**Outdoor security patrol robot**

**Who and why**
- A rental firm hires out patrol robots by the week to building sites, depots and event yards. Many people load, push and knock them.
- The product is a battery-driven wheeled robot with a raised, turning camera. It warns people by light and sound, and reports over the mobile network.

**Getting about**
- At most 650 mm wide, 1,150 long and 1,700 high; 100 kg.
- Turns round in an aisle 1.4 m wide.
- 4.5 km/h on the level; ground clearance 90 mm.
- Climbs 20° ramps, and stands on them without power.
- Four hours a charge at 300 W mean draw, from the buyer's 48 V, 15 A chargers.

**Seeing**
- Camera at least 1.25 m up. It turns endlessly at 100°/s, and from straight up to straight down at 50°/s.
- Sees 100 m at night without visible light.
- Takes survey GNSS antennas with 5/8-11 UNC thread.

**Hard use**
- 500 N knock on either end; 190 N push at the camera's mounting; 560 N lift at one end.
- IP54; camera unit IP66.
- Battery, electronics and camera are exchanged at the depot without stripping the body.
- One person can push a dead unit, but only with a key.

**Safety**
- Emergency stop to IEC 60204-1, within 1 m from full speed.
- Stops on touch, front and rear; sensing to ISO 13856-2.

**Business**
- 120 a year. Mid-priced: cost matters, but less than days out of hire.
- The maker is a small builder of special vehicles with machining, sheet-metal, welding, woodworking, printing and electronics shops. Suppliers offer mouldings, castings, forgings, extrusions, gears, springs and coatings.

## Design

**1. Size for the slope and the shove**

Battery, drives and a steel frame add up to about 115 kg, over the target, so I size for 115 kg, or 1,128 N. A 20° ramp then pulls with 1,128 × sin 20° = 386 N. I estimate the centre of mass at 375 mm up.

**2. Turning in the aisle: four fixed wheels**

- Steered front wheels lose. With a 460 mm wheelbase and 35° of lock, the outer front corner sweeps a circle of about 2.4 m.
- Two driven wheels and castors turn on the spot. But if the braked pair stands uphill on 20°, it carries only 0.19 of the weight and would need a friction of 1.8 to hold.
- Four driven wheels that skid round sweep 2 × √(515² + 284²) = 1,176 mm. This wins.

Skidding sets the torque. At a friction of 0.6, each side needs 0.6 × 1,128 × 0.23 / 0.49 × 0.18 = 57 N m; the ramp needs only 35.

**3. One gearmotor a side**

On the ramp the lower axle carries 80 % of the load, so motors at each wheel would each need most of a side's torque. Instead, one motor drives both wheels of a side by chain.

- A 48 V, 600 W servo gives 1.9 N m at 3,000 rpm. A 20:1 planetary gearbox and 13:26 sprockets make 40:1: 1.9 × 40 × 0.85 = 64.6 N m, and 75 rpm on 360 mm tyres is 1.41 m/s.
- The gearbox delivers half of that torque, against its 110 N m rating.
- Spring brakes hold 2 × 1.2 × 40 / 0.18 = 533 N at the tyres, against 386.
- A key-locked knob at the rear pulls both brakes off by cable. Its contact blocks driving meanwhile.
- Each 08B-1 chain has its own idler in a slotted channel, reached through a plugged port with the wheel off.

**4. A narrow steel tub between the wheels**

The tub is 260 mm wide, of S235: 2 mm walls and a 2.5 mm belly. Each C45 axle runs in two 6205 bearings, 70 mm apart. Half the robot's weight on one wheel gives 560 × 120 = 67 N m at the outer bearing. Rated drive on the outer chain adds 1.2 kN × 55 mm = 66 N m. The side force of a skidding turn adds 0.6 × 560 × 0.18 = 60 N m. Together that is 126 MPa in the 25 mm axle. Normalised C45 yields at about 305, but the axle turns under this load, so fatigue at its sharp shoulders and keyseat must still be worked out. The walls alone would bend under such moments, so 8 mm doublers and a 70 mm tube across the tub join each pair of housings.

**5. The mast stands on the tub**

Standing on the deck, it would pry at a 2 mm aluminium roof. Instead a steel post, 63.5 mm square with a 1.6 mm wall, rises through the shell from a pedestal on the tub's flanges. The 70 mm aluminium mast slides over it and takes six M8 screws. With 190 N at the top, the post sees 132 N m just above its gussets: 17 MPa. Nothing crosses the post's bore, so the finished loom drops through with its plugs on.

**6. Depot exchange through both ends**

A lift-off lid would mean removing mast and shell for every fuse. So the battery slides out in front, and the electronics tray out at the rear on rubber-mounted rails. Panel screws lie inside the guards' loops or below them, so each panel comes off with its guard. The shell is folded 5052 sheet, light and rustproof. It rests on four shimmed lugs, with foam seals on the wheel-well roofs.

**7. A head that turns endlessly and holds still**

- A 5:1 belt from a NEMA 17 stepper would give 0.15 × 5 = 0.75 N m. I estimate 1.2 for seal friction and speeding up.
- A 50:1 worm gives 0.1 × 50 × 0.43 = 2.1 N m at 1,000 rpm, which is 120°/s. Its 4° lead locks itself, so neither axis needs a brake.
- Tolerance rings slip at 6 N m when a hand forces the head, and save the teeth.
- A slip ring in the hollow pan spindle feeds the head. The pods' leads pass through the hollow tilt shaft.
- Lip seals close the pan and tilt joints; gaskets, O-rings and glued windows close the rest.

**8. Stopping people-safe**

Button and bumper edges go to a safety relay. The drivers brake at 1.5 m/s²; after 1.2 s torque goes off and the brakes close. Slamming the brakes on at once would give 533 / 115 = 4.6 m/s² on the level, harsher than needed. On 20° this ramp asks 0.53 of the load at the tyres, and the rear wheels lift at about 0.6. From 1.41 m/s it takes 0.67 m.

The edges have 27 mm of soft travel. From 0.2 m/s the robot needs 13 mm plus the relay's delay, so it slows to 0.2 m/s wherever a sonar sees something within 1.5 m.

**9. Power and leads**

The 48 V, 30 Ah LiFePO4 pack holds 1,440 Wh. Two braking resistors use the steel floor as heat sink. Shell, panel and mast leads end at sockets inside the end windows. GNSS and mobile coaxes have their own couplers, and motor cables stay in the tub. The tray's leads form loops that unroll as it slides out.

**10. Making 120 a year**

- Tub, shell, panels, brackets: laser-cut and mostly folded, with no tooling to pay off. Corners where two flanges meet are relieved, and press nuts give threads in thin sheet.
- Mast, rails, pods, sunshades: sawn extrusions of constant section.
- Rims: sand-cast A356, 480 a year, with seats turned afterwards.
- Head housings: investment-cast A356 with 4 mm walls; seats, joints and holes are milled afterwards.
- Axles, hubs, bearing housings, spindle, worms: turned.
- Gaskets: laser-cut from sheet.
- Bought: motors, gearboxes, chains, sprockets, bearings, seals, worm wheels, safety edges, battery, cameras, lamps and most electronics. Three boards are our own.

**11. Assembly**

1. Weld and coat the tub; bolt on the bumpers and fit the resistors.
2. Fit axles, gearmotors, chains and covers.
3. Fit brake release, power units, rails and pedestal; then the wheels.
4. Lower the dressed shell over the post and shim its lugs.
5. Lower the wired mast, loom first; bolt the separately built head on its rubber damper.
6. Slide in tray and battery, plug in and close both panels.

Battery and electronics tray come out by reversing step 6 alone. The head comes off with four bolts and one plug.

**12. Check against the brief**

- Width 586 of 650, length 1,030 of 1,150: met. Height: met, 1,446 mm of 1,700 with the sunshades at their highest.
- Mass: **missed**, about 115 kg by estimate. The steel tub and the 14.5 kg battery are the price of strength and running time. Will the buyer take 115 kg, and the weight of the scanners asked for below? A lighter tub would cost more, and the robot would tip sooner.
- Aisle: met, 1.18 m of 1.4. Clearance: met, 110 mm against 90.
- Speed: met, 5.1 km/h on the level against 4.5. Above 8° of slope I limit it to 0.5 m/s.
- Ramp: met on torque and brakes; the bumpers clear the foot of a 20° ramp by about 17 mm, less what the tyres squash. Grippy asphalt (0.9) asks 86 N m for a turn, which only the motors' peak of 100 covers; how long motors and drivers bear that must be worked out from their heating.
- Four hours: met with a new pack in mild weather, 1,440 / 300 = 4.8 h (the capacity left in frost is to be measured); worn below 83 % of its capacity, it falls short, so the handbook has the depot measure its packs and retire them there. It turns for home at 20 % charge, after 3.8 h, so the end of the shift is the way back.
- Chargers: to be tested with the buyer's own. For hours on end a fuse bears about 75 % of its rating, so one of 15 A would carry only 11 A. The charging fuse is therefore 20 A (15 / 0.75), with a 20 A socket and leads of 2.5 mm².
- Camera: met, 1.35 m up when level and 1.27 m when looking straight down (1.25 asked), endless, ±90°, 120 and 60°/s (100 and 50 asked). Worm backlash means that presets are approached from one side.
- Night view: to be tested; 18 infrared LEDs in 8° cups.
- GNSS thread: met.
- Warning and reporting: a beacon, two strobes, a 15 W horn and a 4G router are fitted; how well they are seen, heard and connected on site is to be tested.
- 500 N knock: to be tested. At the bumper's very end the near arm takes 1,005 N, and the bracket's bend reaches about 190 MPa of 235.
- 190 N push: to be tested. The post is safe, at 17 MPa of 235; the pedestal's twist is the open question. The push makes 190 × 1.19 = 226 N m, and 1,128 × 0.23 = 259 topples the robot. A mast 80 mm taller would make it 190 × 1.27 = 241 N m, which is too close. The low mast also helps braking downhill.
- 560 N lift: to be tested. The 12 mm handle sees at most 560 × 170 / 4 = 24 N m, or 140 MPa; its welds to the belly are open.
- IP54 and IP66: to be tested.
- Exchange: met for battery, electronics tray and camera head; reaching the power units under the tray is to be tested. Keyed release: **missed**; pushing effort to be tested. A twist keeps the knob out, and on 20° a freed robot pulls with 386 N: a keyed hand lever at pushing height must replace the knob, and free the brakes only while it is held. Still to be worked out are a bar to carry it, the hand's pull for two brakes, and a way for its cables that lets mast and shell come off.
- Stop within 1 m: met by calculation if the relay's delay stays below 0.23 s, 0.67 + 1.41 × 0.23 = 1 m. A driver that failed to brake would let the robot run 1.41 × 1.2 = 1.7 m before the brakes close, so the slowing must be monitored and the brakes closed early; the model doesn't have this yet. Conformity to IEC 60204-1 to be tested.
- Touch stop: **missed** above 0.2 m/s, to be tested below. The edges protect only up to that speed, and above it people depend on the sonars. Sonars can miss a person, so safety-rated outdoor laser scanners at both ends, with monitored speed, must do the slowing down; they will be dear, and a place for them at shin height, clear of the way out for battery and tray, is still to be found. The model below has no scanners, no hand lever and no monitoring of the slowing, and no robot goes out on hire before all three are settled.
- Cost: not costed; bought parts, castings and shop hours must be priced before release.
- Further weak spot: the head's stepper drivers may come close to their thermal shutdown in hot air; to be tested.

design.py (build123d, millimetres) builds the pieces and their assembly, and ends with product, the parts list, where each made piece names the folder of its shop programs. Its other words: bodies: what moves as one, the first standing still; joins: how the copies of a body hold; joints: a tree, each at 0 in the pose drawn; stops: copies that meet at the end of a range; couples: gears, screws, belts and cables; rolls: how it runs on the floor; cables: drawn only; order: each copy with the way it comes from, and how far; show: about six seconds of the product at work; along: threaded on before the wire is fixed; yearly: how many are made in a year; spec: the ratings, loads, sizes and flows of such a product; drives: what moves each axis; tools: tool points with their payload. Part 1 of 6:

FILE: design.py
"""Four-wheeled, skid-steered outdoor patrol robot with a mast and a pan-tilt camera. Front -y, the robot's left +x."""

from functools import cache
from math import acos, asin, atan2, ceil, copysign, cos, degrees, hypot, pi, radians, sin, sqrt, tan

from build123d import *


# Wheels
WHEEL_Y, AXLE_Z, TYRE_X = 230, 180, 245
TYRE_R, TREAD_DEPTH, TREAD_BLOCKS = 180, 4, 36
BEAD_R, BARREL_R, RIM_R = 101.5, 91.5, 111  # 8 inch rim
RIM_HALF, RIM_LIP = 29, 6
WEB_BACK, WEB_FACE = 6, 18
SPOKES, SPOKE_W, WINDOW_R = 8, 6, (28, 86)
STUD_R, PILOT_D, CAP_D, CAP_H = 40, 42, 48, 30
RING_SCREW_R, RING_SCREWS, RING_THREAD = 96.5, 8, 12.5  # split rim
RIM_RING_T, BARREL_RELIEF = 5, (96.5, -12, 2)  # the relief: radius, from, to
VALVE_Z, VALVE_R, VALVE_TIP = -6, 75, 28  # the bent stem looks outward between two spokes

# Tub: a narrow welded steel box between the wheels
TUB_X, TUB_T, SIDE_T, TUB_TOP, FLOOR_Z = 130, 2.5, 2, 430, 116
TUB_IN, FLANGE_X, FLANGE_HOLE_X, FLANGE_Y = TUB_X - SIDE_T, 160, 147, 330
TOE_Y, TOE_Z, FENDER_TOE, APRON_Y, APRON_Z = 434, 314, 439, 432, 256
SILL_BAR_T, SILL_BAR_TOP, SILL_NOTCH = 2, 327, (22, 18)
NOSE = [(-410, TOE_Z - TUB_T), (-368, 150), (-275, FLOOR_Z)]
FENDER_T, FENDER_X, FENDER_TOP = 1, 255, 412
FENDER = [(-FENDER_TOE, TOE_Z), (-412, TOE_Z), (-FLANGE_Y, FENDER_TOP), (-130, FENDER_TOP), (-25, TOE_Z)]
SHELF_Y, SHELF_L, SHELF_Z, SHELF_T, SHELF_LIP = 243, 262, 240, 1.5, 20
BRACE_D, BRACE_WALL, BRACE_DRAIN = 70, 1.5, 6
DRAIN_Y, HARNESS_X, RELEASE_AT, RELEASE_PULL = 250, 215, (108, 288), 6
PLATE_T, DOUBLER_T, NUT_BAR_T, LUG_T, GUSSET_T = 6, 8, 8, 5, 3
GASKET_T, GASKET_GAP = 1.5, 1.2  # flat rubber gaskets as cut and as squeezed
PANEL_GASKET_T, PANEL_GAP = 3, 2  # the end panels' foam gaskets likewise
CLINCH = {3: 4.2, 4: 5.4, 5: 6.4, 6: 8.7}  # holes for self-clinching nuts
HANDLE_Z, HANDLE_X, HANDLE_OUT, HANDLE_D, HANDLE_R = 275, 85, 42, 12, 20

# Bumpers
BUMPER_Y, BUMPER_Z, BUMPER_L, BUMPER_SQ, BUMPER_WALL, TUBE_R = 457, 125, 568, 30, 1.5, 3
STEP_Z, STEP_Y, STEP_X, STEP_T, STEP_BOLT_Z, STEP_BOLT_X = 217, 440, 115, 5, 187, (-50, 0, 50)
ARM_X, ARM_TOP_Y, ARM_W, ARM_H = 94, 413, 30, 20
EDGE_DEPTH, RAIL_SCREW_X, GROMMET_Z = 43, (-245, -130, 0, 130, 245), 142
EDGE_EXIT_X, EDGE_LEAD_X = 274, 60  # the edge's lead enters the tube beyond the rail's end, and leaves it behind
RAIL_L, RAIL_H, RAIL_NUT_D, RAIL_PLAY = 528, 6, 5, 0.3
RAIL = [(0, -6), (3, -6), (3, -10), (RAIL_H, -10), (RAIL_H, 10), (3, 10), (3, 6), (0, 6)]  # T rail under the safety edge

# Wheel drive, one side; stations count outward from the centre plane
MOTOR_Y, MOTOR_Z, MOTOR_SQ = -46, 228, 80
MOTOR_BOLT, REDUCER_BOLT = (54, 45), 31.8  # 80 frame: pilot 70, bolt circle 90
REDUCER_L, MOTOR_L, BRAKE_L, ENCODER_L, REDUCER_RATIO = 97, 85, 35, 22, 20
CHAIN_PITCH, ROLLER_D, PINION_TEETH, SPROCKET_TEETH = 12.7, 8.5, 13, 26  # ISO 606 08B-1
CHAIN_PIN, PINION_KEY_L = (4.45, 17), 28  # over its pins a chain is 6.8 from the other, 4.1 from the idler's channel and 3.6 from the cover's plug
SPROCKET_X, SPROCKET_L, TOOTH_W = 152, 31, 7.2
CHAINS = {-WHEEL_Y: (50, -140), WHEEL_Y: (64, 85)}  # for each axle, the links of its chain and where its idler stands
IDLER_TEETH, IDLER_W, IDLER_Z, IDLER_TRAVEL = 13, 9, 232, 54  # the travel takes up over 3 % of either chain
CHANNEL_L, CHANNEL_W, CHANNEL_H, CHANNEL_T, IDLER_WASHER, IDLER_SPACER = 90, 37, 13, 2.5, 8, 24
LEVER_X, LEVER_PIVOT, LEVER_EYE, LEVER_T = -19, (14, -24), 43.5, 4  # the brake's hand release
HOUSING_X, HOUSING_END, HOUSING_D, HOUSING_FLANGE_D, HOUSING_BOLT_R = 44, 142, 64, 110, 44
AXLE_D, COLLAR_D, BEARING_D, BEARING_W, BEARING_X = 25, 30, 52, 15, (47, 117)  # 6205
AXLE_X, AXLE_SEAT_END, AXLE_END, AXLE_BORE = 41, 254, 283, (14, 105)
KEY_X, KEY_L = 155, 90  # DIN 6885 8 x 7
HUB_X, HUB_FACE, HUB_END = SPROCKET_X + SPROCKET_L, TYRE_X + WEB_BACK, 256
COVER_X, COVER_T = 194, 1
COVER = [(-256, 116), (256, 116), (298, 150), (298, 235), (125, 304), (-125, 304), (-298, 235), (-298, 150)]
COVER_SCREWS, PORT_D = [(-70, 136), (70, 136), (-200, 258), (200, 258)], 76

# Shell
SKIN, SHELL_X, SHELL_Y, DECK_X, DECK_Z, WAIST_Z, SILL_Z = 2, 260, 444, 212, 542, 472, 312
HOOD, TAIL = (306, 498, 28), (414, 500, 8)  # crease, height of the corner, its inner radius
ARCH_R, TRIM_R, TRIM_T, TONGUE_Z, TRIM_SCREW_Z, SEAL_W = 222, 256, 6, 237, 262, 10
ARCH_SCREW_R, ARCH_SCREW_ANGLES = 244, range(40, 140, 33)
ARCH_SCREW_HOLE, FLUSH_NUT_D = 4.3, 4.4  # the plastic has room to grow, and the nuts lie flush under the shell's seal
SEAL_T, SEAL_SQUEEZE, SILL_SEAL_H, SILL_SEAL_T = 6, 1.8, 14, 15  # foam; the sill's is squeezed to 10
RIB_Z, RIB_X, RIB_LEG, RIB_T = 338, 230, 20, 2
CORNER_SEAL_T, CORNER_SEAL_END, CORNER_SEAL_SIDE = 8, 4.1, 2.8  # foam, squeezed to 3 and 2 beside the lug
WINDOW_X, WINDOW_UP, PANEL_SCREW_X, CORNER_SCREW = 236, 37, (-222, -98, 0, 98, 222), (247, 330)
LUG_HALF, LUG_PLAY, CORNER_HOLE = 9, 3, 9  # shims and slots take up 2 of error between the two weldments, along and across; the lugs set the height
PANEL_SPACER_D, CORNER_SPACER_D, CORNER_WASHER_T = 8, 14, 2
FRONT_Z, REAR_Z = 414, 436  # middles of the guards on the lamp panel and the rear panel
PANEL_UP, PANEL_SCREW_UP, PANEL_TAB_D = 54, 41, 14  # the screws lie inside the guard's loop, so that a panel comes off with its guard
LAMP_X, SONAR_X, SONAR_Z, SONAR_D = 178, (-218, 0, 218), 326, 16
FAN_X, FAN_SCREW, SOCKET_X, TAIL_LAMP_X = 50, 35.75, 170, 220  # rear panel
GUARD_X, GUARD_H, GUARD_OUT, GUARD_D, GUARD_WALL, GUARD_R = 273, 53, 15, 16, 1.2, 32
UPRIGHT_X, UPRIGHT_LEG, UPRIGHT_T, GUARD_SCREW = 108, 20, 3, (120, 24)
MARKER, MARKER_SIZE, SIDE_SENSOR = (-357, 435), (54, 28), (4, 406)
BEACON, BEACON_SCREW_R, STOP, WHIP = (-128, -148), 30, (-127, -243), (-176, 390)
PLINTH_Z, PLINTH_X, PLINTH_FRONT, PLINTH_REAR = 655, (155, 109), (-60, 9), (402, 364)  # at the deck, at the top

# Mast
MAST_Y, MAST_SQ, MAST_WALL, MAST_FOOT, MAST_TOP = 102, 70, 3, 680, 1183
POST_SQ, POST_WALL, POST_TOP, PEDESTAL_T, PEDESTAL_W, PEDESTAL_BOLT_Y = 63.5, 1.6, 860, 3, 130, MOTOR_BOLT[1]
PEDESTAL_LIP, POST_NUT, POST_NUT_HEAD, BRACKET_SLEEVE_HOLE = 35, (11, 15), (12, 0.5), 10.2
COLLAR_SQ, COLLAR_H = 136, 17
CURB_TUBE, CURB_H, GASKET_SQ, MAST_GASKET_T = (100, 100, 3, 3), 18, 118, 10  # the curb presses 3 into the foam
MAST_BOLT_Z, MAST_CROSS_Z = (702, 820), 760
BRACKET_BOLT_X, BRACKET_Z, BRACKET_SQ, PAD_T, PAD_H = 24, (960, 1130), 30, 5, 50
BRACKET_REACH, STRUT_Y, GNSS_Y = (198, 382), (208, 359), 348  # from the mast's centre
HORN_Z, HORN_OUT, HORN_HALF, HORN_STRAP, HORN_LOCK = 948, 64, 46, 28, 17
STROBE_Z, STROBE_W, STROBE_H, STROBE_SCREW = 1055, 122, 150, 55
HEAD_SQ, HEAD_BOLT, DAMPER_SQ, DAMPER_T, DAMPER_GAP = 136, 52, 112, 25, 22
LOOM_HOLE, HEAD_SOCKET_D, HEAD_SOCKET_PITCH, HEAD_PLUG_L = 40, 16, 1.5, 45
MICROPHONE_Y, MICROPHONE_SCREW_Y, ANTENNA_LEAD = (62, 122), (54, 136), 85
RIVET_NUT_D, RIVET_NUT_HEAD = 6, 0.8

# Pan-tilt head; heights count from the seam above the base
BASE_Z, BASE_R, BASE_H, BASE_FLOOR, BASE_SCREW_R = MAST_TOP + 2 * PLATE_T + DAMPER_GAP, 67, 45, 8, 48
PAN_Z, TILT_UP = BASE_Z + BASE_H + 1, 76
NECK_R, DRUM_R, DRUM_X, HEAD_WALL, SPLIT = 62, 66, 68, 4, 0.75
SEAT_X, SEAT_R, RECESS_X, RECESS_R = 46, 45, 59, 41
TIE_SCREWS = [(-55, 35), (54, 12), (-33, 133), (33, 133)]
TABLE_R, TABLE_SCREW, SPINDLE_SCREW_R = 55, (44, 20), 18
CORD, TABLE_GROOVE, HUB_CHAMFER, WIPER_GLAND = 1.5, (104, 2, 1.15), 2, (4.6, 2)  # O-rings and their seats
HOUSING_GASKET_T, LIMITER_D, LIMITER_IN, LIMITER_FIT, LIMITER_PLAY = 2, 6, 3, 0.03, 0.5
SPINDLE_D, SPINDLE_BEARING, PAN_BEARING_Z = 20, (31.98, 7), (-31, -8)  # 6804 in N7 seats
TILT_SEAT_D, SLIP_T, SLIP_W = 22, 1, 7  # tolerance rings
WHEEL_UP, WHEEL_TEETH, WHEEL_W, WORM_PITCH_D, WORM_L = 18, 50, 8, 14, 22  # module 1, one start
WORM_OFF = (WHEEL_TEETH + WORM_PITCH_D) / 2
SPUR_TEETH, SPUR_X, SPUR_W, SPUR_L, BACKLASH = 30, 22, 5, 11, 0.05
CHEEK_X, CHEEK_T, BLOCK_Y, BLOCK_SCREW_X, STEPPER_SCREW = 14, 7, (23.5, 41.5), (1, 11), 15.5  # NEMA 17
FLAG_HOLE, STOP_HOLE = 2.48, 3.98  # press fits for dowels
BLOCK_DOWELS, DOWEL_PRESS, DOWEL_SLIP, DOWEL_IN, WORM_SHIM = [(-3.5, 38.5), (17.5, 26.5)], 2.98, 3.02, 5, 0.2
FLAG_R, HOME_SCREW_R, HUB_SCREW_DOWN = 20, 30, 11
STOP_R, TILT_LIMIT, STOP_ANGLE = 33, 90, 93
POD_X, POD_R, POD_HALF, POD_L, POD_PORT, POD_CAP_T, POD_REAR_T = 111, 46, 40, 128, (27, 28), 6, 12
POD_UP, TILT_DOWN = 9, 14.4  # the pods lie above the tilt axis, and look down
POD_CHAMFER, POD_WALL, POD_PILOT = 2, 5, SPINDLE_D + 0.1
POD_HUB_T, POD_SCREW, SHAFT_X, HUB_SET_X = 11, (25, 8), 74, RECESS_X + 4.5
SHADE_GAP, SHADE_T, SHADE_SCREW_Y, SHADE_ENDS, SHADE_RAKE = 4.5, 1.5, 40, (-82, 84), 6
WIPER, WIPER_L, WIPER_PARK, WIPER_UP, LIGHT_CELL_Z = (4, -35), 55, 144, 2.8, 36
WIPER_SWEEP, WIPER_MARGIN, WIPER_PIN_R, WIPER_GROOVE, WIPER_MOTOR_L = 86, 3, 9.5, (3, 2.5), 31
SLED_SCREW, SLED_BACK, CAMERA_SCREW, CAMERA_HALF, CAMERA_SLED_H = (20, 10), 28, 10, 23, 32
LAMP_SLED_T, LAMP_SLED_H, LAMP_WINDOW, HEAT_PAD_T, LED_BOARD_Y = 4, 44, 13, 0.5, -55
LED_RINGS, LED_BOARD_SCREW = ((6, 11), (12, 22.5)), (14.2, -8.2)
BOARD_T, HEAD_BOARD, HEAD_BOARD_Y, HEAD_BOARD_Z = 1.6, (64, 84), -38, 56
HEAD_PLUGS = {"slip ring": (0, -14), "camera": (17, -24), "lamp": (-14, -24), "pan motor": (-25, -11), "tilt motor": (6, 37), "pan home": (-21, -30.5), "tilt home": (-11, 12), "wiper": (17, -30.5)}  # clear of both worm wheels
HEAD_BOARD_SCREW, CARRIER_SCREW = (28, 38), (13, -32)
GAP_PAD, GAP_PAD_AT, GAP_PAD_T, BOARD_GAP = (45, 45), (0, 12), 4.5, 4  # behind both stepper drivers; as cut and as squeezed

# Electrics
BATTERY, BATTERY_Y, BATTERY_Z = (245, 340, 108), -202, 328.5  # flat, so that it slides out over the sill of the front window
BATTERY_FOOT, BATTERY_FOOT_T, BATTERY_NOTCH = (90, 11), 3, 65
STRAP_Y, SIDE_PAD_Y, BATTERY_PAD_T = -100, -75, 8  # the pads are squeezed to 5.5
STRAP_W, STRAP_LIP, STRAP_T, STRAP_UP = 30, 10, 2, 12
TRAY_X, TRAY_Y, TRAY_Z, TRAY_T, TRAY_LIP = 108.5, (-10, 376), 350, 2, 20  # a drawer that comes out through the rear window
BUFFER_Y, BUFFER_Z, BUFFER_D, BUFFER_H, BUFFER_THREAD, STUD_FLANGE = (52, 182, 312), 339, 20, 15, 6, (13, 1)
RUNNER_W, RUNNER_WEB, RUNNER_LIP, RUNNER_PLAY, RUNNER_BEAD, RUNNER_SCREW = 9, 3, 2.5, 0.4, 8, (108, 358)
CONTROLLER, CONTROLLER_AT, CONTROLLER_SCREWS = (150, 116), (-26, 148), [(x, y) for y in (-53, 53) for x in (-70, 0, 70)]
CONTROLLER_PLUGS = {
    "front lamps": (-43, -50), "front sonars": (-20, -50), "side sonars": (18, -50), "computer": (40, -50), "release": (55, -50),
    "beacon": (-68, -34), "strobes": (-68, -22), "amplifier": (-68, -10), "brakes": (-68, 6), "precharge": (-68, 18), "coil": (-68, 33),
    "supply": (-56, 50), "relay": (-35, 50), "relay power": (-13, 50), "drivers": (14, 50), "rear sonars": (37, 50), "can": (57, 50),
    "head": (68, 28), "pilot": (68, 8), "edges": (68, -4), "rear lamps": (68, -20), "resistors": (68, -36)}
UNITS = {  # width, length, height, sockets
    "Servo driver": (112, 76, 40, 8), "Converter": (56, 76, 30, 4), "Contactor": (44, 56, 55, 3), "Main fuse": (26, 66, 26, 2), "Fuse block": (26, 76, 26, 6), "Return bar": (22, 66, 18, 2),
    "Braking resistor": (60, 143, 30, 3), "Precharge relay": (32, 44, 28, 3), "Charge diode": (32, 56, 18, 3), "Safety relay": (45, 76, 40, 6), "Harness socket": (30, 50, 20, 1), "Coax coupler": (20, 32, 14, 2),
    "Computer": (150, 110, 50, 6), "Router": (110, 70, 28, 5), "Network switch": (76, 56, 22, 4), "GNSS receiver": (76, 48, 24, 3), "Amplifier": (76, 48, 28, 4)}
ON_SHELF = {  # a third number turns the unit
    "Servo driver": [(-62, -73), (62, -73)], "Converter": [(-92.5, 37), (92.5, 37)], "Contactor": [(-42, 37)], "Main fuse": [(-4, 37)], "Fuse block": [(24, 37)], "Return bar": [(50, 37)],
    "Precharge relay": [(-45, 109, 90)], "Charge diode": [(36, 109, 90)]}
ON_FLOOR = {"Braking resistor": [(0, 70, 270), (0, -140, 90)]}  # the steel floor is their heat sink
ON_FLANGES = {"Coax coupler": [(FLANGE_HOLE_X, 296), (-FLANGE_HOLE_X, 296)]}
ON_TRAY = {"Computer": [(-36, 289, 90)], "Router": [(-45, 38)], "Network switch": [(58, 38)], "GNSS receiver": [(67, 250, 90)], "Amplifier": [(67, 329, 90)], "Safety relay": [(77, 148)]}

PITCH = {1.6: 0.35, 2: 0.4, 3: 0.5, 4: 0.7, 5: 0.8, 6: 1, 8: 1.25, 10: 1.5, 16: 2}
CLEAR = {1.6: 1.8, 3: 3.4, 4: 4.5, 5: 5.5, 6: 6.6, 8: 9, 10: 11}
UP, DOWN = (Align.CENTER, Align.CENTER, Align.MIN), (Align.CENTER, Align.CENTER, Align.MAX)
CUT, FLIP, ABOUT = Mode.SUBTRACT, Rot(180, 0, 0), Rot(0, 0, 180)


# Sketches and features that many pieces share

def run(points, closed=False):
    """Lines through the points; a third number rounds that corner."""
    spots, marks = [Vector(*p[:2]) for p in points], []
    for k, (p, b) in enumerate(zip(points, spots)):
        if len(p) < 3 or not p[2]:
            marks.append((b,))
            continue
        u, v = (spots[k - 1] - b).normalized(), (spots[(k + 1) % len(spots)] - b).normalized()
        half = acos(u.dot(v)) / 2
        marks.append((b + u * (p[2] / tan(half)), b + (u + v).normalized() * (p[2] / sin(half) - p[2]), b + v * (p[2] / tan(half))))
    edges = []
    for k, mark in enumerate(marks):
        if len(mark) == 3:
            edges.append(Edge.make_three_point_arc(*mark))
        if (closed or k < len(marks) - 1) and (marks[(k + 1) % len(marks)][0] - mark[-1]).length > 1e-6:
            edges.append(Edge.make_line(mark[-1], marks[(k + 1) % len(marks)][0]))
    return edges


def outline(points):
    """A closed sketch that faces +z."""
    clockwise = sum(a[0] * b[1] - a[1] * b[0] for a, b in zip(points, [*points[1:], points[0]])) < 0
    return Face(Wire(run(points[::-1] if clockwise else points, True)))


def frame(x0, y0, x1, y1, r=0):
    return outline([(x0, y0, r), (x1, y0, r), (x1, y1, r), (x0, y1, r)])


def both(half):
    """A line and its mirror image."""
    return [*half, *((-p[0], *p[1:]) for p in half[::-1])]


def sheet_line(points, t, r, inset=0):
    """One face of a bent strip whose metal lies to the left of the points, with inner radius r."""
    spots, line = [Vector(*p) for p in points], []
    ways = [(b - a).normalized() for a, b in zip(spots, spots[1:])]
    for p, u, v in zip(spots, [ways[0], *ways], [*ways, ways[-1]]):
        q, turn = p + Vector(-u.Y - v.Y, u.X + v.X) * (inset / (1 + u.dot(v))), u.cross(v).Z
        line.append((q.X, q.Y, 0 if abs(turn) < 1e-9 else r + t - inset if turn > 0 else r + inset))
    return line


def band(points, t, r):
    """The section of a bent strip."""
    return outline(sheet_line(points, t, r) + sheet_line(points, t, r, t)[::-1])


def trimming(plane, points, t, r, limit, way):
    """What is cut off one edge of a bent strip, square to the sheet: all beyond limit(height), along way x the plane's normal."""
    marks = []
    for edge in run(sheet_line(points, t, r)):
        straight = edge.geom_type == GeomType.LINE
        n = ceil(edge.length / 5) if straight else 4
        row = [(edge @ (k / n), edge % (k / n), limit((edge @ (k / n)).Y)) for k in range(n + 1)]
        marks += [m for k, m in enumerate(row) if (k or not marks) and (not straight or k in (0, n) or abs(row[k - 1][2] + row[k + 1][2] - 2 * m[2]) > 1e-6)]
    for k, out in ((0, -0.5), (-1, 0.5)):
        marks[k] = (marks[k][0] + marks[k][1] * out, *marks[k][1:])
    cuts = [Wire.make_polygon([p + Vector(-u.Y, u.X) * s + Vector(0, 0, way * w) for s, w in ((-1, edge), (t + 1, edge), (t + 1, 600), (-1, 600))]) for p, u, edge in marks]
    return Solid.make_loft([plane * cut for cut in cuts], ruled=True)


def between(a, b, z):
    """Where the line from a to b reaches the height z."""
    return a[0] + (b[0] - a[0]) * (z - a[1]) / (b[1] - a[1])


def spun(profile):
    revolve(Plane.XZ * outline(profile), Axis.Z)


def on(where, points):
    return [(where.location if isinstance(where, Plane) else where) * Pos(*p) for p in points]


def within(outer, inner):
    return [a * b for a in outer for b in inner]


def square(x, y=None):
    return [(i * x, j * (y or x)) for j in (-1, 1) for i in (-1, 1)]


def ring(r, count, start=0, z=0):
    return [(r * cos(radians(start + 360 * k / count)), r * sin(radians(start + 360 * k / count)), z) for k in range(count)]


def facing(origin, z, x):
    return Plane(origin=origin, x_dir=x, z_dir=z).location


def bore(places, d, depth):
    with Locations(*places):
        Cylinder(d / 2, depth, align=DOWN, mode=CUT)


def blind(places, d, depth):
    """A tapped blind hole, drilled three pitches deeper."""
    bore(places, d, depth)
    bore(places, round(d - PITCH[d] + 0.01, 1), depth + 3 * PITCH[d])


def reamed(places, d):
    """A blind hole for a dowel, drilled deeper than it is reamed."""
    bore(places, d, DOWEL_IN + 0.5)
    bore(places, round(d - 0.2, 1), DOWEL_IN + 2)


def sunk(places, d, depth):
    """A clearance hole, countersunk for ISO 10642."""
    bore(places, CLEAR[d], depth)
    with Locations(*places):
        Cone(d / 2, 1.12 * d, 0.62 * d, align=DOWN, mode=CUT)


def rod(d, z0, z1, x=0, y=0, mode=Mode.ADD):
    with Locations((x, y, z0)):
        Cylinder(d / 2, z1 - z0, align=UP, mode=mode)


def slab(sketch, z0, z1, plane=Plane.XY, mode=Mode.ADD):
    extrude(plane.offset(z0) * sketch, z1 - z0, dir=plane.z_dir, mode=mode)


def flat_gasket(sketch, holes, t=GASKET_T, gap=GASKET_GAP):
    """As cut, about the gap from z = 0 up that squeezes it; holes: (diameter, places)."""
    slab(sketch - [disc(d, *at) for d, spots in holes for at in spots], (gap - t) / 2, (gap + t) / 2)


def hexagon(flats):
    return outline([p[:2] for p in ring(flats / sqrt(3), 6)])


def disc(d, x=0, y=0):
    return Pos(x, y) * Face(Wire.make_circle(d / 2))


def slot(length, width):
    return frame(-length / 2, -width / 2, length / 2, width / 2, width / 2)


def tube_section(w, h, wall, r):
    return frame(-w / 2, -h / 2, w / 2, h / 2, r) - frame(-w / 2 + wall, -h / 2 + wall, w / 2 - wall, h / 2 - wall, max(r - wall, 0))


def tray(corners, depth, t, r):
    """A plate with its top at z = 0 and a flange folded down on each side; the corners are relieved."""
    spots = [Vector(*p) for p in corners]
    ways = [(b - a).normalized() for a, b in zip(spots, [*spots[1:], spots[0]])]
    inner = [p + Vector(-u.Y - v.Y, u.X + v.X) * ((r + t) / (1 + u.dot(v))) for p, u, v in zip(spots, [ways[-1], *ways], ways)]
    slab(outline([(p.X, p.Y) for p in inner]), -t, 0)
    for a, b, u in zip(inner, [*inner[1:], inner[0]], ways):
        side = Plane(origin=a, x_dir=(u.Y, -u.X, 0), z_dir=-u)
        slab(band([(r + t, -depth), (r + t, 0), (0, 0)], t, r), -(b - a).length + 0.3, -0.3, side)


def gear(teeth):
    """An involute outline of module 1 and 20 degrees, with a tooth on +x."""
    base, edges = teeth / 2 * cos(radians(20)), []
    swing = lambda r: tan(acos(min(base / r, 1))) - acos(min(base / r, 1))
    half = lambda r: (pi / 2 - BACKLASH) / teeth + swing(teeth / 2) - swing(r)
    radii = [teeth / 2 - 1.25, teeth / 2, teeth / 2 + 1]
    flanks = [[Vector(r * cos(2 * pi * k / teeth + s * half(r)), r * sin(2 * pi * k / teeth + s * half(r))) for r in radii[::-s]] for k in range(teeth) for s in (-1, 1)]
    for flank, following in zip(flanks, [*flanks[1:], flanks[0]]):
        edges += [Edge.make_three_point_arc(*flank), Edge.make_line(flank[-1], following[0])]
    return Face(Wire(edges))


def pitch_radius(teeth):
    return CHAIN_PITCH / 2 / sin(pi / teeth)


def sprocket_outline(teeth):
    """Roller seats, one on +x, and flanks that open to the tips."""
    r, seat, lean, edges = pitch_radius(teeth), ROLLER_D / 2 + 0.2, radians(22 + 240 / teeth), []
    root = Vector(r - seat * sin(lean), seat * cos(lean))
    tip = root + Vector(cos(lean), sin(lean)) * 3.6
    gap = [Vector(tip.X, -tip.Y), Vector(root.X, -root.Y), Vector(r - seat, 0), root, tip]
    gaps = [[p.rotate(Axis.Z, 360 * k / teeth) for p in gap] for k in range(teeth)]
    for g, following in zip(gaps, [*gaps[1:], gaps[0]]):
        edges += [Edge.make_line(*g[:2]), Edge.make_three_point_arc(*g[1:4]), Edge.make_line(*g[3:]), Edge.make_line(g[4], following[0])]
    return Face(Wire(edges))


def laid_chain(wheel_y, idler_z):
    """The pins of a chain, anticlockwise from the pinion; its length in links; and the angle of a roller's seat on each wheel. The idler lies outside, so its teeth count backward."""
    wheels = [(Vector(MOTOR_Y, MOTOR_Z), PINION_TEETH), *[(Vector(wheel_y, AXLE_Z), SPROCKET_TEETH), (Vector(CHAINS[wheel_y][1], idler_z), -IDLER_TEETH)][::1 if wheel_y > 0 else -1]]
    spans = list(zip(wheels, [*wheels[1:], wheels[0]]))
    leaves = [atan2(b.Y - a.Y, b.X - a.X) + asin((pitch_radius(m) - pitch_radius(n)) / (b - a).length) - pi / 2 for (a, m), (b, n) in spans]
    rim = lambda centre, teeth, angle: centre + Vector(cos(angle), sin(angle)) * pitch_radius(teeth)
    pins, seats = [], {}
    start = link = leaves[-1] * PINION_TEETH / 2 / pi
    for (wheel, following), meet, leave in zip(spans, [leaves[-1], *leaves], leaves):
        step = 2 * pi / wheel[1]
        wrap, a, b = (leave - meet) / step % abs(wheel[1]), rim(*wheel, leave), rim(*following, leave)
        straight = (b - a).length / CHAIN_PITCH
        seats[wheel[1]] = degrees(meet + (ceil(link) - link) * step) + 180 * (step < 0)
        pins += [rim(*wheel, meet + (k - link) * step) if k < link + wrap else a + (b - a) * ((k - link - wrap) / straight) for k in range(ceil(link), ceil(link + wrap + straight))]
        link += wrap + straight
    return pins, link - start, seats


@cache
def chain_run(wheel_y):
    """The idler is set down on the upper run until the new chain is taut: gives the pins, the sprocket's angle and the idler's place."""
    (links, idler_y), low, high = CHAINS[wheel_y], IDLER_Z - IDLER_TRAVEL / 2, IDLER_Z + IDLER_TRAVEL / 2
    while high - low > 0.001:
        middle = (low + high) / 2
        low, high = (middle, high) if laid_chain(wheel_y, middle)[1] > links else (low, middle)
    pins, _, seats = laid_chain(wheel_y, high)
    return pins, seats[SPROCKET_TEETH], Pos(idler_y, high) * Rot(0, 0, seats[-IDLER_TEETH])


# Frames that place pieces and their holes

SIDES = ENDS = [Location(), ABOUT]  # left and right; front and rear
ALONG_X = Plane.YZ.location
AXLES = on(ALONG_X, [(-WHEEL_Y, AXLE_Z), (WHEEL_Y, AXLE_Z)])
CORNERS = within(SIDES, AXLES)  # left front, left rear, right rear, right front
TURNED = [at * Rot(0, 0, chain_run(y)[1] + round((spoke - chain_run(y)[1]) * SPROCKET_TEETH / 360) * 360 / SPROCKET_TEETH) for at, (y, spoke) in zip(CORNERS, [(-WHEEL_Y, 95), (WHEEL_Y, 126)] * 2)]
WHEELS = [at * Pos(0, 0, TYRE_X) * Rot(0, 0, -90 * (k % 2)) for k, at in enumerate(TURNED)]
MOTOR = ALONG_X * Pos(MOTOR_Y, MOTOR_Z, TUB_X)
MOTORS = within(SIDES, [MOTOR])
BRAKES = within(MOTORS, [Pos(0, 0, -REDUCER_L - MOTOR_L)])
CHANNELS = [(idler_y, IDLER_Z) for _, idler_y in CHAINS.values()]
NOSE_OUT = Vector(0, NOSE[1][1] - NOSE[0][1], NOSE[0][0] - NOSE[1][0]).normalized()
on_nose = lambda z: facing((0, between(*NOSE[:2], z), z), NOSE_OUT, (1, 0, 0))
GROMMET = facing((EDGE_LEAD_X, between(*NOSE[1:], GROMMET_Z), GROMMET_Z), (0, NOSE[2][1] - NOSE[1][1], NOSE[1][0] - NOSE[2][0]), (1, 0, 0))
RELEASE, DRAINS = ABOUT * on_nose(RELEASE_AT[1]) * Pos(-RELEASE_AT[0], 0), within(ENDS, [Pos(0, DRAIN_Y, FLOOR_Z)])
SLOPE = facing((0, (FENDER[1][0] + FENDER[2][0]) / 2, (TOE_Z + FENDER_TOP) / 2), (0, TOE_Z - FENDER_TOP, FENDER[2][0] - FENDER[1][0]), (1, 0, 0))
HARNESS = within(ENDS, on(SLOPE, both([(HARNESS_X, 0)])))  # left front, right front, right rear, left rear
BUMPER = facing((0, -BUMPER_Y - BUMPER_SQ / 2, BUMPER_Z), (0, -1, 0), (1, 0, 0))
FRONT = facing((0, -SHELL_Y - PANEL_GAP - SKIN, 0), (0, -1, 0), (1, 0, 0))  # outer face of the lamp panel
REAR = ABOUT * FRONT
PANELS = [FRONT * Pos(0, FRONT_Z), REAR * Pos(0, REAR_Z)]
FLANKS = [facing((s * SHELL_X, 0, 0), (s, 0, 0), (0, s, 0)) for s in (1, -1)]
on_flanks = lambda y, z: [FLANKS[0] * Pos(y, z), FLANKS[1] * Pos(-y, z)]
DECK = Pos(0, 0, DECK_Z)
FLOOR, POWER_SHELF, TRAY, FLANGES = Pos(0, 0, FLOOR_Z + TUB_T), Pos(0, SHELF_Y, SHELF_Z + SHELF_T), Pos(0, 0, TRAY_Z), Pos(0, 0, TUB_TOP)
ARCH_SCREWS = both([(WHEEL_Y - ARCH_SCREW_R * cos(radians(a)), AXLE_Z + ARCH_SCREW_R * sin(radians(a))) for a in ARCH_SCREW_ANGLES])
BATTERY_SEAT = Pos(0, BATTERY_Y, BATTERY_Z)
BATTERY_SCREWS = both([(BATTERY_FOOT[0], -BATTERY[1] / 2 - BATTERY_FOOT[1])])
MAST = Pos(0, MAST_Y, 0)
MAST_FRONT = facing((0, -MAST_SQ / 2, 0), (0, -1, 0), (1, 0, 0))
MAST_REAR, MAST_LEFT = ABOUT * MAST_FRONT, Rot(0, 0, 90) * MAST_FRONT
MAST_SIDES = within(SIDES, [MAST_LEFT])
STROBES = within([MAST], within(MAST_SIDES, [Pos(0, STROBE_Z)]))
HORN = MAST * MAST_FRONT * Pos(0, HORN_Z, HORN_OUT)
HEAD = MAST * Pos(0, 0, PAN_Z)
TILT = HEAD * Pos(0, 0, TILT_UP)
TILT_DRIVE = facing((SEAT_X - WHEEL_UP, 0, TILT_UP), (-1, 0, 0), (0, -1, 0))
DRIVES = within([HEAD], [Pos(0, 0, WHEEL_UP), TILT_DRIVE])  # pan, tilt: z along the wheel's axis, x along the worm
WHEEL_SEATS = [DRIVES[0], DRIVES[1] * Rot(0, 0, -TILT_DOWN)]
WORM = facing((0, WORM_OFF, 0), (-1, 0, 0), (0, 1, 0))
STEPPER = facing((-CHEEK_X, WORM_OFF, SPUR_TEETH), (-1, 0, 0), (0, 0, 1))
TILTED = TILT * Rot(TILT_DOWN, 0, 0)
TILT_ENDS = [TILTED * facing((0, 0, 0), (s, 0, 0), (0, 1, 0)) for s in (1, -1)]
LAMP_POD, CAMERA_POD = PODS = on(TILTED, both([(POD_X, 0, POD_UP)]))
POD_END = facing((0, -POD_L / 2, 0), (0, -1, 0), (1, 0, 0))
POD_FACE = POD_END * Pos(0, 0, GASKET_GAP + POD_CAP_T)
BOARD_PLANE = facing((0, HEAD_BOARD_Y, HEAD_BOARD_Z), (0, 1, 0), (-1, 0, 0))


def ears(name):
    """Where a bought electrical unit is screwed down."""
    w, length = UNITS[name][:2]
    return square(w / 2 - 10, length / 2 + 6) if w > 100 else [(0, -length / 2 - 6), (0, length / 2 + 6)]


def standing(spots):
    return [Pos(x, y) * Rot(0, 0, sum(turn)) for x, y, *turn in spots]


def ear_holes(units):
    return [tuple(at.position)[:2] for name, spots in units.items() for at in within(standing(spots), on(Plane.XY, ears(name)))]


# Tub

def make_tub_side():
    """Side wall with the axle bores, the gearmotor's window and a top flange."""
    wall, bend_z = Plane.YZ.offset(TUB_X), TUB_TOP - 2 * SIDE_T
    with BuildPart() as side:
        slab(outline(both([(-FLANGE_Y, bend_z), (-415, TOE_Z + 2), (-TOE_Y, TOE_Z + 2), (-TOE_Y, NOSE[0][1]), *NOSE])), -SIDE_T, 0, wall)
        slab(band([(FLANGE_X, TUB_TOP), (TUB_IN, TUB_TOP), (TUB_IN, bend_z)], SIDE_T, SIDE_T), -FLANGE_Y, FLANGE_Y, Plane.XZ)
        faces = [at * Pos(0, 0, TUB_X) for at in AXLES]
        bore(faces, HOUSING_D + 0.4, SIDE_T)
        bore(within(faces, on(Plane.XY, ring(HOUSING_BOLT_R, 4, 45))), CLEAR[10], SIDE_T)
        slab(frame(-MOTOR_SQ / 2 - 2, -MOTOR_SQ / 2 - 8, MOTOR_SQ / 2 + 2, MOTOR_SQ / 2 + 8, 3), -SIDE_T, 0, Plane(MOTOR), CUT)
        bore(on(MOTOR, square(*MOTOR_BOLT)), CLEAR[8], SIDE_T)
        bore(on(wall, COVER_SCREWS), CLINCH[5], SIDE_T)
        for d, spots in ((CLEAR[8], (MAST_Y - PEDESTAL_BOLT_Y, MAST_Y + PEDESTAL_BOLT_Y)), (CLINCH[6], [STRAP_Y]), (CLINCH[4], {y for _, y in ear_holes(ON_FLANGES)})):
            bore([Pos(FLANGE_HOLE_X, s * y, TUB_TOP) for y in spots for s in (1, -1)], d, SIDE_T)
    return side.part


def make_belly():
    """Floor and both sloping noses, in one strip."""
    with BuildPart() as belly:
        slab(band(both([(-TOE_Y, NOSE[0][1]), *NOSE]), TUB_T, TUB_T), -TUB_IN, TUB_IN, Plane.YZ)
        bore(within(ENDS, on(on_nose(STEP_BOLT_Z), [(x, 0) for x in STEP_BOLT_X])), CLEAR[8], TUB_T)
        bore(within(ENDS, [GROMMET]) + [at * FLIP for at in DRAINS], 8, TUB_T)
        bore([RELEASE], 16.5, TUB_T)
        bore(on(FLOOR, ear_holes(ON_FLOOR)), CLINCH[4], TUB_T)
    return belly.part


def make_drain():
    """Duckbill valve in the floor: water runs out, spray stays outside"""
    with BuildPart() as valve:
        spun([(0, -6), (2, -6), (4, -1.5), (5.5, -1.5), (5.5, 0), (4, 0), (4, TUB_T), (4.8, TUB_T), (4.2, TUB_T + 0.8), (3, TUB_T + 0.8), (3, -1.5), (0, -5.2)])
    return valve.part


def make_fender():
    """Roof of both wheel wells on one side; the shell's seal lands on it."""
    with BuildPart() as fender:
        slab(band(both(FENDER)[::-1], FENDER_T, 3), TUB_X, FENDER_X, Plane.YZ)
        for end in ENDS:
            slab(end * frame(-WINDOW_X, TOE_Y, WINDOW_X, FENDER_TOE), 0, TOE_Z, mode=CUT)  # for the sill bar
        bore(within(HARNESS[::3], on(Plane.XY, ears("Harness socket"))), CLINCH[4], FENDER_T)
    return fender.part


def make_sill_bar():
    """Upstand across each toe: the land of a panel's bottom seal, notched under the sonars"""
    with BuildPart() as bar:
        slab(frame(-WINDOW_X, TOE_Z - TUB_T, WINDOW_X, SILL_BAR_TOP), 0, SILL_BAR_T)
        for x in SONAR_X:
            slab(Pos(x, SONAR_Z) * slot(*SILL_NOTCH), 0, SILL_BAR_T, mode=CUT)
    return bar.part


def make_doubler():
    """Tapped plate behind each bearing housing"""
    with BuildPart() as doubler:
        slab(frame(-43, -43, 43, 43, 12) - disc(HOUSING_D + 1), -DOUBLER_T, 0)
        bore(on(Plane.XY, ring(HOUSING_BOLT_R, 4, 45)), 10, DOUBLER_T)
    return doubler.part


def make_nut_bar():
    """Tapped bar beside the gearmotor's window, and under the pedestal"""
    with BuildPart() as bar:
        slab(frame(-8, -MOTOR_BOLT[1] - 10, 8, MOTOR_BOLT[1] + 10, 2), -NUT_BAR_T, 0)
        bore(on(Plane.XY, [(0, -MOTOR_BOLT[1]), (0, MOTOR_BOLT[1])]), 8, NUT_BAR_T)
    return bar.part


def make_shelf():
    """Carries the power units, and ties the walls just above the rear bearing housings"""
    with BuildPart() as shelf:
        slab(band(both([(-SHELF_L / 2, SHELF_LIP), (-SHELF_L / 2, -SHELF_T)]), SHELF_T, SHELF_T), -TUB_IN, TUB_IN, Plane.YZ)
        bore(on(Plane.XY, ear_holes(ON_SHELF)), CLINCH[4], SHELF_T)
    return shelf.part


BRACE_HALF = TUB_IN - DOUBLER_T


def make_axle_brace():
    """Tube round both bearing housings of an axle, welded to their doublers: it carries the wheels' moments across the tub, so that the walls don't bend"""
    with BuildPart() as brace:
        slab(disc(BRACE_D) - disc(BRACE_D - 2 * BRACE_WALL), -BRACE_HALF, BRACE_HALF)
        bore([facing((0, -BRACE_D / 2, 0), (0, -1, 0), (1, 0, 0))], BRACE_DRAIN, 2 * BRACE_WALL)
    return brace.part


def make_battery_shelf():
    """The battery slides in on it, over the sill bar and up to its lip; the leads pass the notch in front"""
    half, front = BATTERY[1] / 2, -BATTERY[1] / 2 - 2 * BATTERY_FOOT[1]
    with BuildPart() as shelf:
        slab(band([(front, -SHELF_T), (half + 2 * SHELF_T, -SHELF_T), (half + 2 * SHELF_T, SHELF_LIP)], SHELF_T, SHELF_T), -TUB_IN, TUB_IN, Plane.YZ)
        slab(frame(-BATTERY_NOTCH, front - 10, BATTERY_NOTCH, 4 - half, 6), -SHELF_T, 0, mode=CUT)
        for s in (1, -1):
            slab(Pos(0, s * 78) * frame(-98, -63, 98, 63, 15), -SHELF_T, 0, mode=CUT)
        bore(on(Plane.XY, BATTERY_SCREWS), CLINCH[6], SHELF_T)
    return shelf.part


LUG_BACK = SKIN + LUG_PLAY + LUG_T - SHELL_Y


def make_corner_lug():
    """Carries a corner of the shell"""
    with BuildPart() as lug:
        slab(outline(both([(LUG_HALF, TOE_Z - CORNER_SCREW[1]), (LUG_HALF, LUG_HALF, 3)])), -LUG_T, 0)
        bore([Location()], 5, LUG_T)
    return lug.part


def make_lug_gusset():
    """Leads a corner lug's load into the fender's slope"""
    top = CORNER_SCREW[1] + 5
    with BuildPart() as gusset:
        slab(outline([(LUG_BACK, TOE_Z), (*FENDER[1], 4), (between(*FENDER[1:3], top), top), (LUG_BACK, top)]), -GUSSET_T / 2, GUSSET_T / 2)
    return gusset.part


def make_apron():
    """Closes each rear wheel well."""
    with BuildPart() as apron:
        slab(frame(TUB_X, APRON_Z, FENDER_X, TOE_Z - FENDER_T), -FENDER_T, 0)
    return apron.part


def make_handle():
    """Towing and lifting loop on each nose."""
    with BuildPart() as handle:
        path = Wire(run(both([(-HANDLE_X, 0), (-HANDLE_X, HANDLE_OUT, HANDLE_R)])))
        sweep(Plane.XZ * disc(HANDLE_D, -HANDLE_X), path)
    return handle.part


# Bumpers

def make_step():
    """The bumper's bracket: a flange on the nose and a rounded shelf."""
    slope = lambda z: (between(*NOSE[:2], z), z)
    with BuildPart() as step:
        slab(band([slope(STEP_BOLT_Z - 16), slope(STEP_Z), (-STEP_Y, STEP_Z)], STEP_T, 6), -STEP_X, STEP_X, Plane.YZ)
        slab(outline(both([(-STEP_X, 0), (-STEP_X, -STEP_Y, 18)])), 0, STEP_Z, mode=Mode.INTERSECT)
        bore(on(on_nose(STEP_BOLT_Z), [(x, 0, STEP_T) for x in STEP_BOLT_X]), CLEAR[8], STEP_T)
    return step.part


ARM_RISE, ARM_RUN = STEP_Z - STEP_T - BUMPER_Z - BUMPER_SQ / 2, BUMPER_Y - ARM_TOP_Y


def mitred(section, length, start, end):
    """A tube along z whose ends rise with y by these angles."""
    slab(section, -50, length + 50)
    slab(outline([(y, z + y * tan(radians(angle))) for y, z, angle in ((-25, 0, start), (25, 0, start), (25, length, end), (-25, length, end))]), -50, 50, Plane.YZ, Mode.INTERSECT)


def make_bumper_arm():
    with BuildPart() as arm:
        mitred(tube_section(ARM_W, ARM_H, BUMPER_WALL, TUBE_R), hypot(ARM_RISE, ARM_RUN), *[degrees(atan2(ARM_RUN, ARM_RISE))] * 2)
    return arm.part


EDGE_GROMMETS = [Pos(EDGE_EXIT_X, 0), Pos(EDGE_LEAD_X, 0, -BUMPER_SQ) * FLIP]


def make_bumper_tube():
    with BuildPart() as tube:
        slab(Pos(-BUMPER_SQ / 2, 0) * tube_section(BUMPER_SQ, BUMPER_SQ, BUMPER_WALL, TUBE_R), -BUMPER_L / 2, BUMPER_L / 2, Plane.ZY)
        bore(on(Plane.XY, [(x, 0) for x in RAIL_SCREW_X]), RAIL_NUT_D, BUMPER_WALL)
        bore(EDGE_GROMMETS, 8, BUMPER_WALL)  # the edge's lead
    return tube.part


RAIL_SCREWS = [Pos(x, 0, RAIL_H) for x in RAIL_SCREW_X]


def make_edge_rail():
    with BuildPart() as rail:
        slab(outline(RAIL), -RAIL_L / 2, RAIL_L / 2, Plane.ZY)
        sunk(RAIL_SCREWS, 3, RAIL_H)
    return rail.part


def make_safety_edge():
    """Rubber contact strip with closed ends; its lead leaves at the end that is slid on last."""
    h = BUMPER_SQ / 2
    with BuildPart() as edge:
        slab(outline([(0, -h), (EDGE_DEPTH, -h, 7), (EDGE_DEPTH, h - 2, 13), (22, h, 30), (0, h)]), -BUMPER_L / 2, BUMPER_L / 2, Plane.ZY)
        slab(frame(11, -10, EDGE_DEPTH - 5, 9, 7), -BUMPER_L / 2 + 4, BUMPER_L / 2 - 4, Plane.ZY, CUT)
        slab(outline([(z - RAIL_PLAY * (0 < z < RAIL_H), y + copysign(RAIL_PLAY, y)) for z, y in RAIL]), -BUMPER_L / 2, BUMPER_L / 2, Plane.ZY, CUT)
    return edge.part


def make_grommet(wall):
    """For a lead of 4 in a hole of 8"""
    with BuildPart() as grommet:
        spun([(2, 2), (5.5, 2, 1), (5.5, 0), (4, 0), (4, -wall), (4.8, -wall), (4.2, -wall - 2), (2, -wall - 2)])
    return grommet.part


# Wheel drive

CLIP_X = BEARING_X[1] + BEARING_W
HOUSING_GROOVE, AXLE_GROOVE, AXLE_RELIEF = (55, 2.15), (23.9, 1.3), (13, 4)  # diameter, width
HOUSING_OUTSIDE = [(HOUSING_D / 2 - 1, HOUSING_X), (HOUSING_D / 2, HOUSING_X + 1), (HOUSING_D / 2, TUB_X), (HOUSING_FLANGE_D / 2, TUB_X), (HOUSING_FLANGE_D / 2, TUB_X + 8), (HOUSING_D / 2, TUB_X + 8), (HOUSING_D / 2, HOUSING_END)]
HOUSING_BORE = [(BEARING_D / 2 + 0.8, HOUSING_END), (BEARING_D / 2, HOUSING_END - 0.8), (BEARING_D / 2, BEARING_X[0]), (23, BEARING_X[0]), (23, HOUSING_X)]

def make_bearing_housing():
    """One bore for both 6205 bearings, the DIN 472 circlip and the lip seal"""
    with BuildPart() as housing:
        spun(HOUSING_OUTSIDE + HOUSING_BORE)
        rod(HOUSING_GROOVE[0], CLIP_X, CLIP_X + HOUSING_GROOVE[1], mode=CUT)
        bore(on(Plane.XY, ring(HOUSING_BOLT_R, 4, 45, TUB_X + 8)), CLEAR[10], 8)
    return housing.part


SPACER = (BEARING_D - 0.3, 46, BEARING_X[1] - BEARING_X[0] - BEARING_W)


def make_bearing_spacer():
    """Between the outer rings"""
    with BuildPart() as spacer:
        slab(disc(SPACER[0]) - disc(SPACER[1]), 0, SPACER[2])
    return spacer.part


INNER_SPACER = (31, AXLE_D + 0.2, SPACER[2])


def make_inner_spacer():
    """Between the inner rings: a sleeve on the inboard ring backs both while the axle is pressed in"""
    with BuildPart() as spacer:
        slab(disc(INNER_SPACER[0]) - disc(INNER_SPACER[1]), 0, INNER_SPACER[2])
    return spacer.part


AXLE_WAIST = (AXLE_D - 0.3, BEARING_X[0] + BEARING_W + 4, BEARING_X[1] - 4)  # diameter, from, to
AXLE_SEAT, AXLE_JOURNAL = AXLE_D / 2 - 0.01, AXLE_D / 2 + 0.005  # g6 for sprocket and hub, k6 for the bearings
AXLE_INNER = [(AXLE_D / 2 - 1, AXLE_X), (AXLE_JOURNAL, AXLE_X + 1), (AXLE_JOURNAL, CLIP_X), (COLLAR_D / 2 - 0.5, CLIP_X), (COLLAR_D / 2, CLIP_X + 1.5), (COLLAR_D / 2, SPROCKET_X)]
AXLE_OUTER = [(AXLE_SEAT, SPROCKET_X), (AXLE_SEAT, AXLE_SEAT_END - 1), (AXLE_SEAT - 1, AXLE_SEAT_END), (8, AXLE_SEAT_END), (8, AXLE_END - 1.5), (6.5, AXLE_END)]


def make_axle():
    """Stub axle: DIN 471 groove, bearing seats with a relief between them, seal collar, keyseat and M16 end; its lightly loaded inner end is hollow"""
    with BuildPart() as axle:
        spun([(0, AXLE_X), *AXLE_INNER, *AXLE_OUTER, (0, AXLE_END)])
        rod(AXLE_BORE[0], AXLE_X, AXLE_BORE[1], mode=CUT)
        slab(disc(COLLAR_D) - disc(AXLE_GROOVE[0]), BEARING_X[0] - AXLE_GROOVE[1], BEARING_X[0], mode=CUT)
        slab(disc(COLLAR_D) - disc(AXLE_WAIST[0]), *AXLE_WAIST[1:], mode=CUT)
        slab(disc(COLLAR_D) - disc(AXLE_RELIEF[0]), AXLE_SEAT_END, AXLE_SEAT_END + AXLE_RELIEF[1], mode=CUT)
        slab(Pos(KEY_X + KEY_L / 2, 0) * slot(KEY_L, 8), -20, 4 - AXLE_D / 2, Plane.ZY, CUT)
    return axle.part


HUB_OUTSIDE = [(19, HUB_X), (20, HUB_X + 1), (20, HUB_FACE - 13), (23, HUB_FACE - 10), (52, HUB_FACE - 10), (52, HUB_FACE), (PILOT_D / 2 - 0.05, HUB_FACE), (PILOT_D / 2 - 0.05, HUB_END - 1), (PILOT_D / 2 - 1, HUB_END)]
HUB_BORE = [(AXLE_D / 2 + 0.5, HUB_END), (AXLE_D / 2 + 0.01, HUB_END - 0.5), (AXLE_D / 2 + 0.01, HUB_X)]
KEYWAY_W, KEYWAY_TO = 8.04, AXLE_D / 2 + 3.3


def make_wheel_hub():
    """Keyed hub with four M10 studs"""
    with BuildPart() as hub:
        spun(HUB_OUTSIDE + HUB_BORE)
        slab(frame(0, -KEYWAY_W / 2, KEYWAY_TO, KEYWAY_W / 2), HUB_X, HUB_END, mode=CUT)
        bore(on(Plane.XY, ring(STUD_R, 4, 0, HUB_FACE)), 10, 10)
    return hub.part


RIM_TOP = RIM_HALF + RIM_LIP
RIM_OUTSIDE = [(BEAD_R - 1, -RIM_HALF), (BEAD_R, -RIM_HALF + 3), (BEAD_R, RIM_HALF), (RIM_R, RIM_HALF), (RIM_R, RIM_TOP - 1.5), (RIM_R - 1.5, RIM_TOP)]
RIM_DISH = [(103, RIM_TOP), (100, RIM_HALF + 1), (97, RIM_HALF), (94, WEB_FACE + 3), (90, WEB_FACE)]
RIM_INSIDE = [(PILOT_D / 2, WEB_FACE), (PILOT_D / 2, WEB_BACK), (BARREL_R, WEB_BACK), (BARREL_R, -RIM_HALF)]
VALVE = Rot(0, 0, 180 / SPOKES) * facing((BARREL_RELIEF[0], 0, VALVE_Z), (-1, 0, 0), (0, 0, 1))


def rim_windows(less=0):
    """The openings between eight spokes, which flare at the rim; every second spoke has a boss for a stud."""
    far = lambda x, y, r: (*tuple(Vector(x, -y).rotate(Axis.Z, 360 / SPOKES))[:2], r)
    edge, boss = SPOKE_W / 2 + less, 12 + less
    flank = [(66, edge, 40), (WINDOW_R[1] - less, edge + 4, 3)]
    window = [(STUD_R + boss, edge, 2), *flank, (*ring(WINDOW_R[1] + 4 - less, 1, 180 / SPOKES)[0][:2], 70), *(far(*p) for p in flank[::-1]), far(WINDOW_R[0] + less, edge, 2), (WINDOW_R[0] + less, boss, 2), (STUD_R + boss, boss, 6.5)]
    return [Rot(0, 0, 90 * k) * outline([(x, s * y, r) for x, y, r in window]) for k in range(SPOKES // 2) for s in (1, -1)]


def make_rim():
    with BuildPart() as rim:
        spun(RIM_OUTSIDE + RIM_DISH + RIM_INSIDE)
        rod(2 * BARREL_RELIEF[0], *BARREL_RELIEF[1:], mode=CUT)
        for window in rim_windows():
            slab(window, WEB_BACK, WEB_FACE, mode=CUT)
        bore(on(Plane.XY, ring(STUD_R, 4, 0, WEB_FACE)), CLEAR[10], WEB_FACE - WEB_BACK)
        blind([at * FLIP for at in on(Plane.XY, ring(RING_SCREW_R, RING_SCREWS, 0, -RIM_HALF))], 5, RING_THREAD)
        bore([VALVE * Pos(0, 0, 1)], 8.3, 12)
    return rim.part


def make_rim_ring():
    """Inner flange of the split rim"""
    with BuildPart() as flange:
        slab(disc(2 * RIM_R) - disc(178), -RIM_RING_T, 0)
        bore(on(Plane.XY, ring(RING_SCREW_R, RING_SCREWS)), CLEAR[5], RIM_RING_T)
    return flange.part


CAP_OUTSIDE = [(PILOT_D / 2 - 0.5, -6), (PILOT_D / 2 + 0.04, -5), (PILOT_D / 2 + 0.04, 0), (CAP_D / 2 + 2, 0), (CAP_D / 2 + 2, 3), (CAP_D / 2, 5), (CAP_D / 2, CAP_H - 7), (CAP_D / 2 - 1, CAP_H - 6), (CAP_D / 2 - 1, CAP_H - 2), (CAP_D / 2 - 3, CAP_H)]
CAP_BORE = (37, CAP_H - 3)


def make_hub_cap():
    with BuildPart() as cap:
        spun([(0, -6), *CAP_OUTSIDE, (0, CAP_H)])
        rod(CAP_BORE[0], -6, CAP_BORE[1], mode=CUT)
    return cap.part
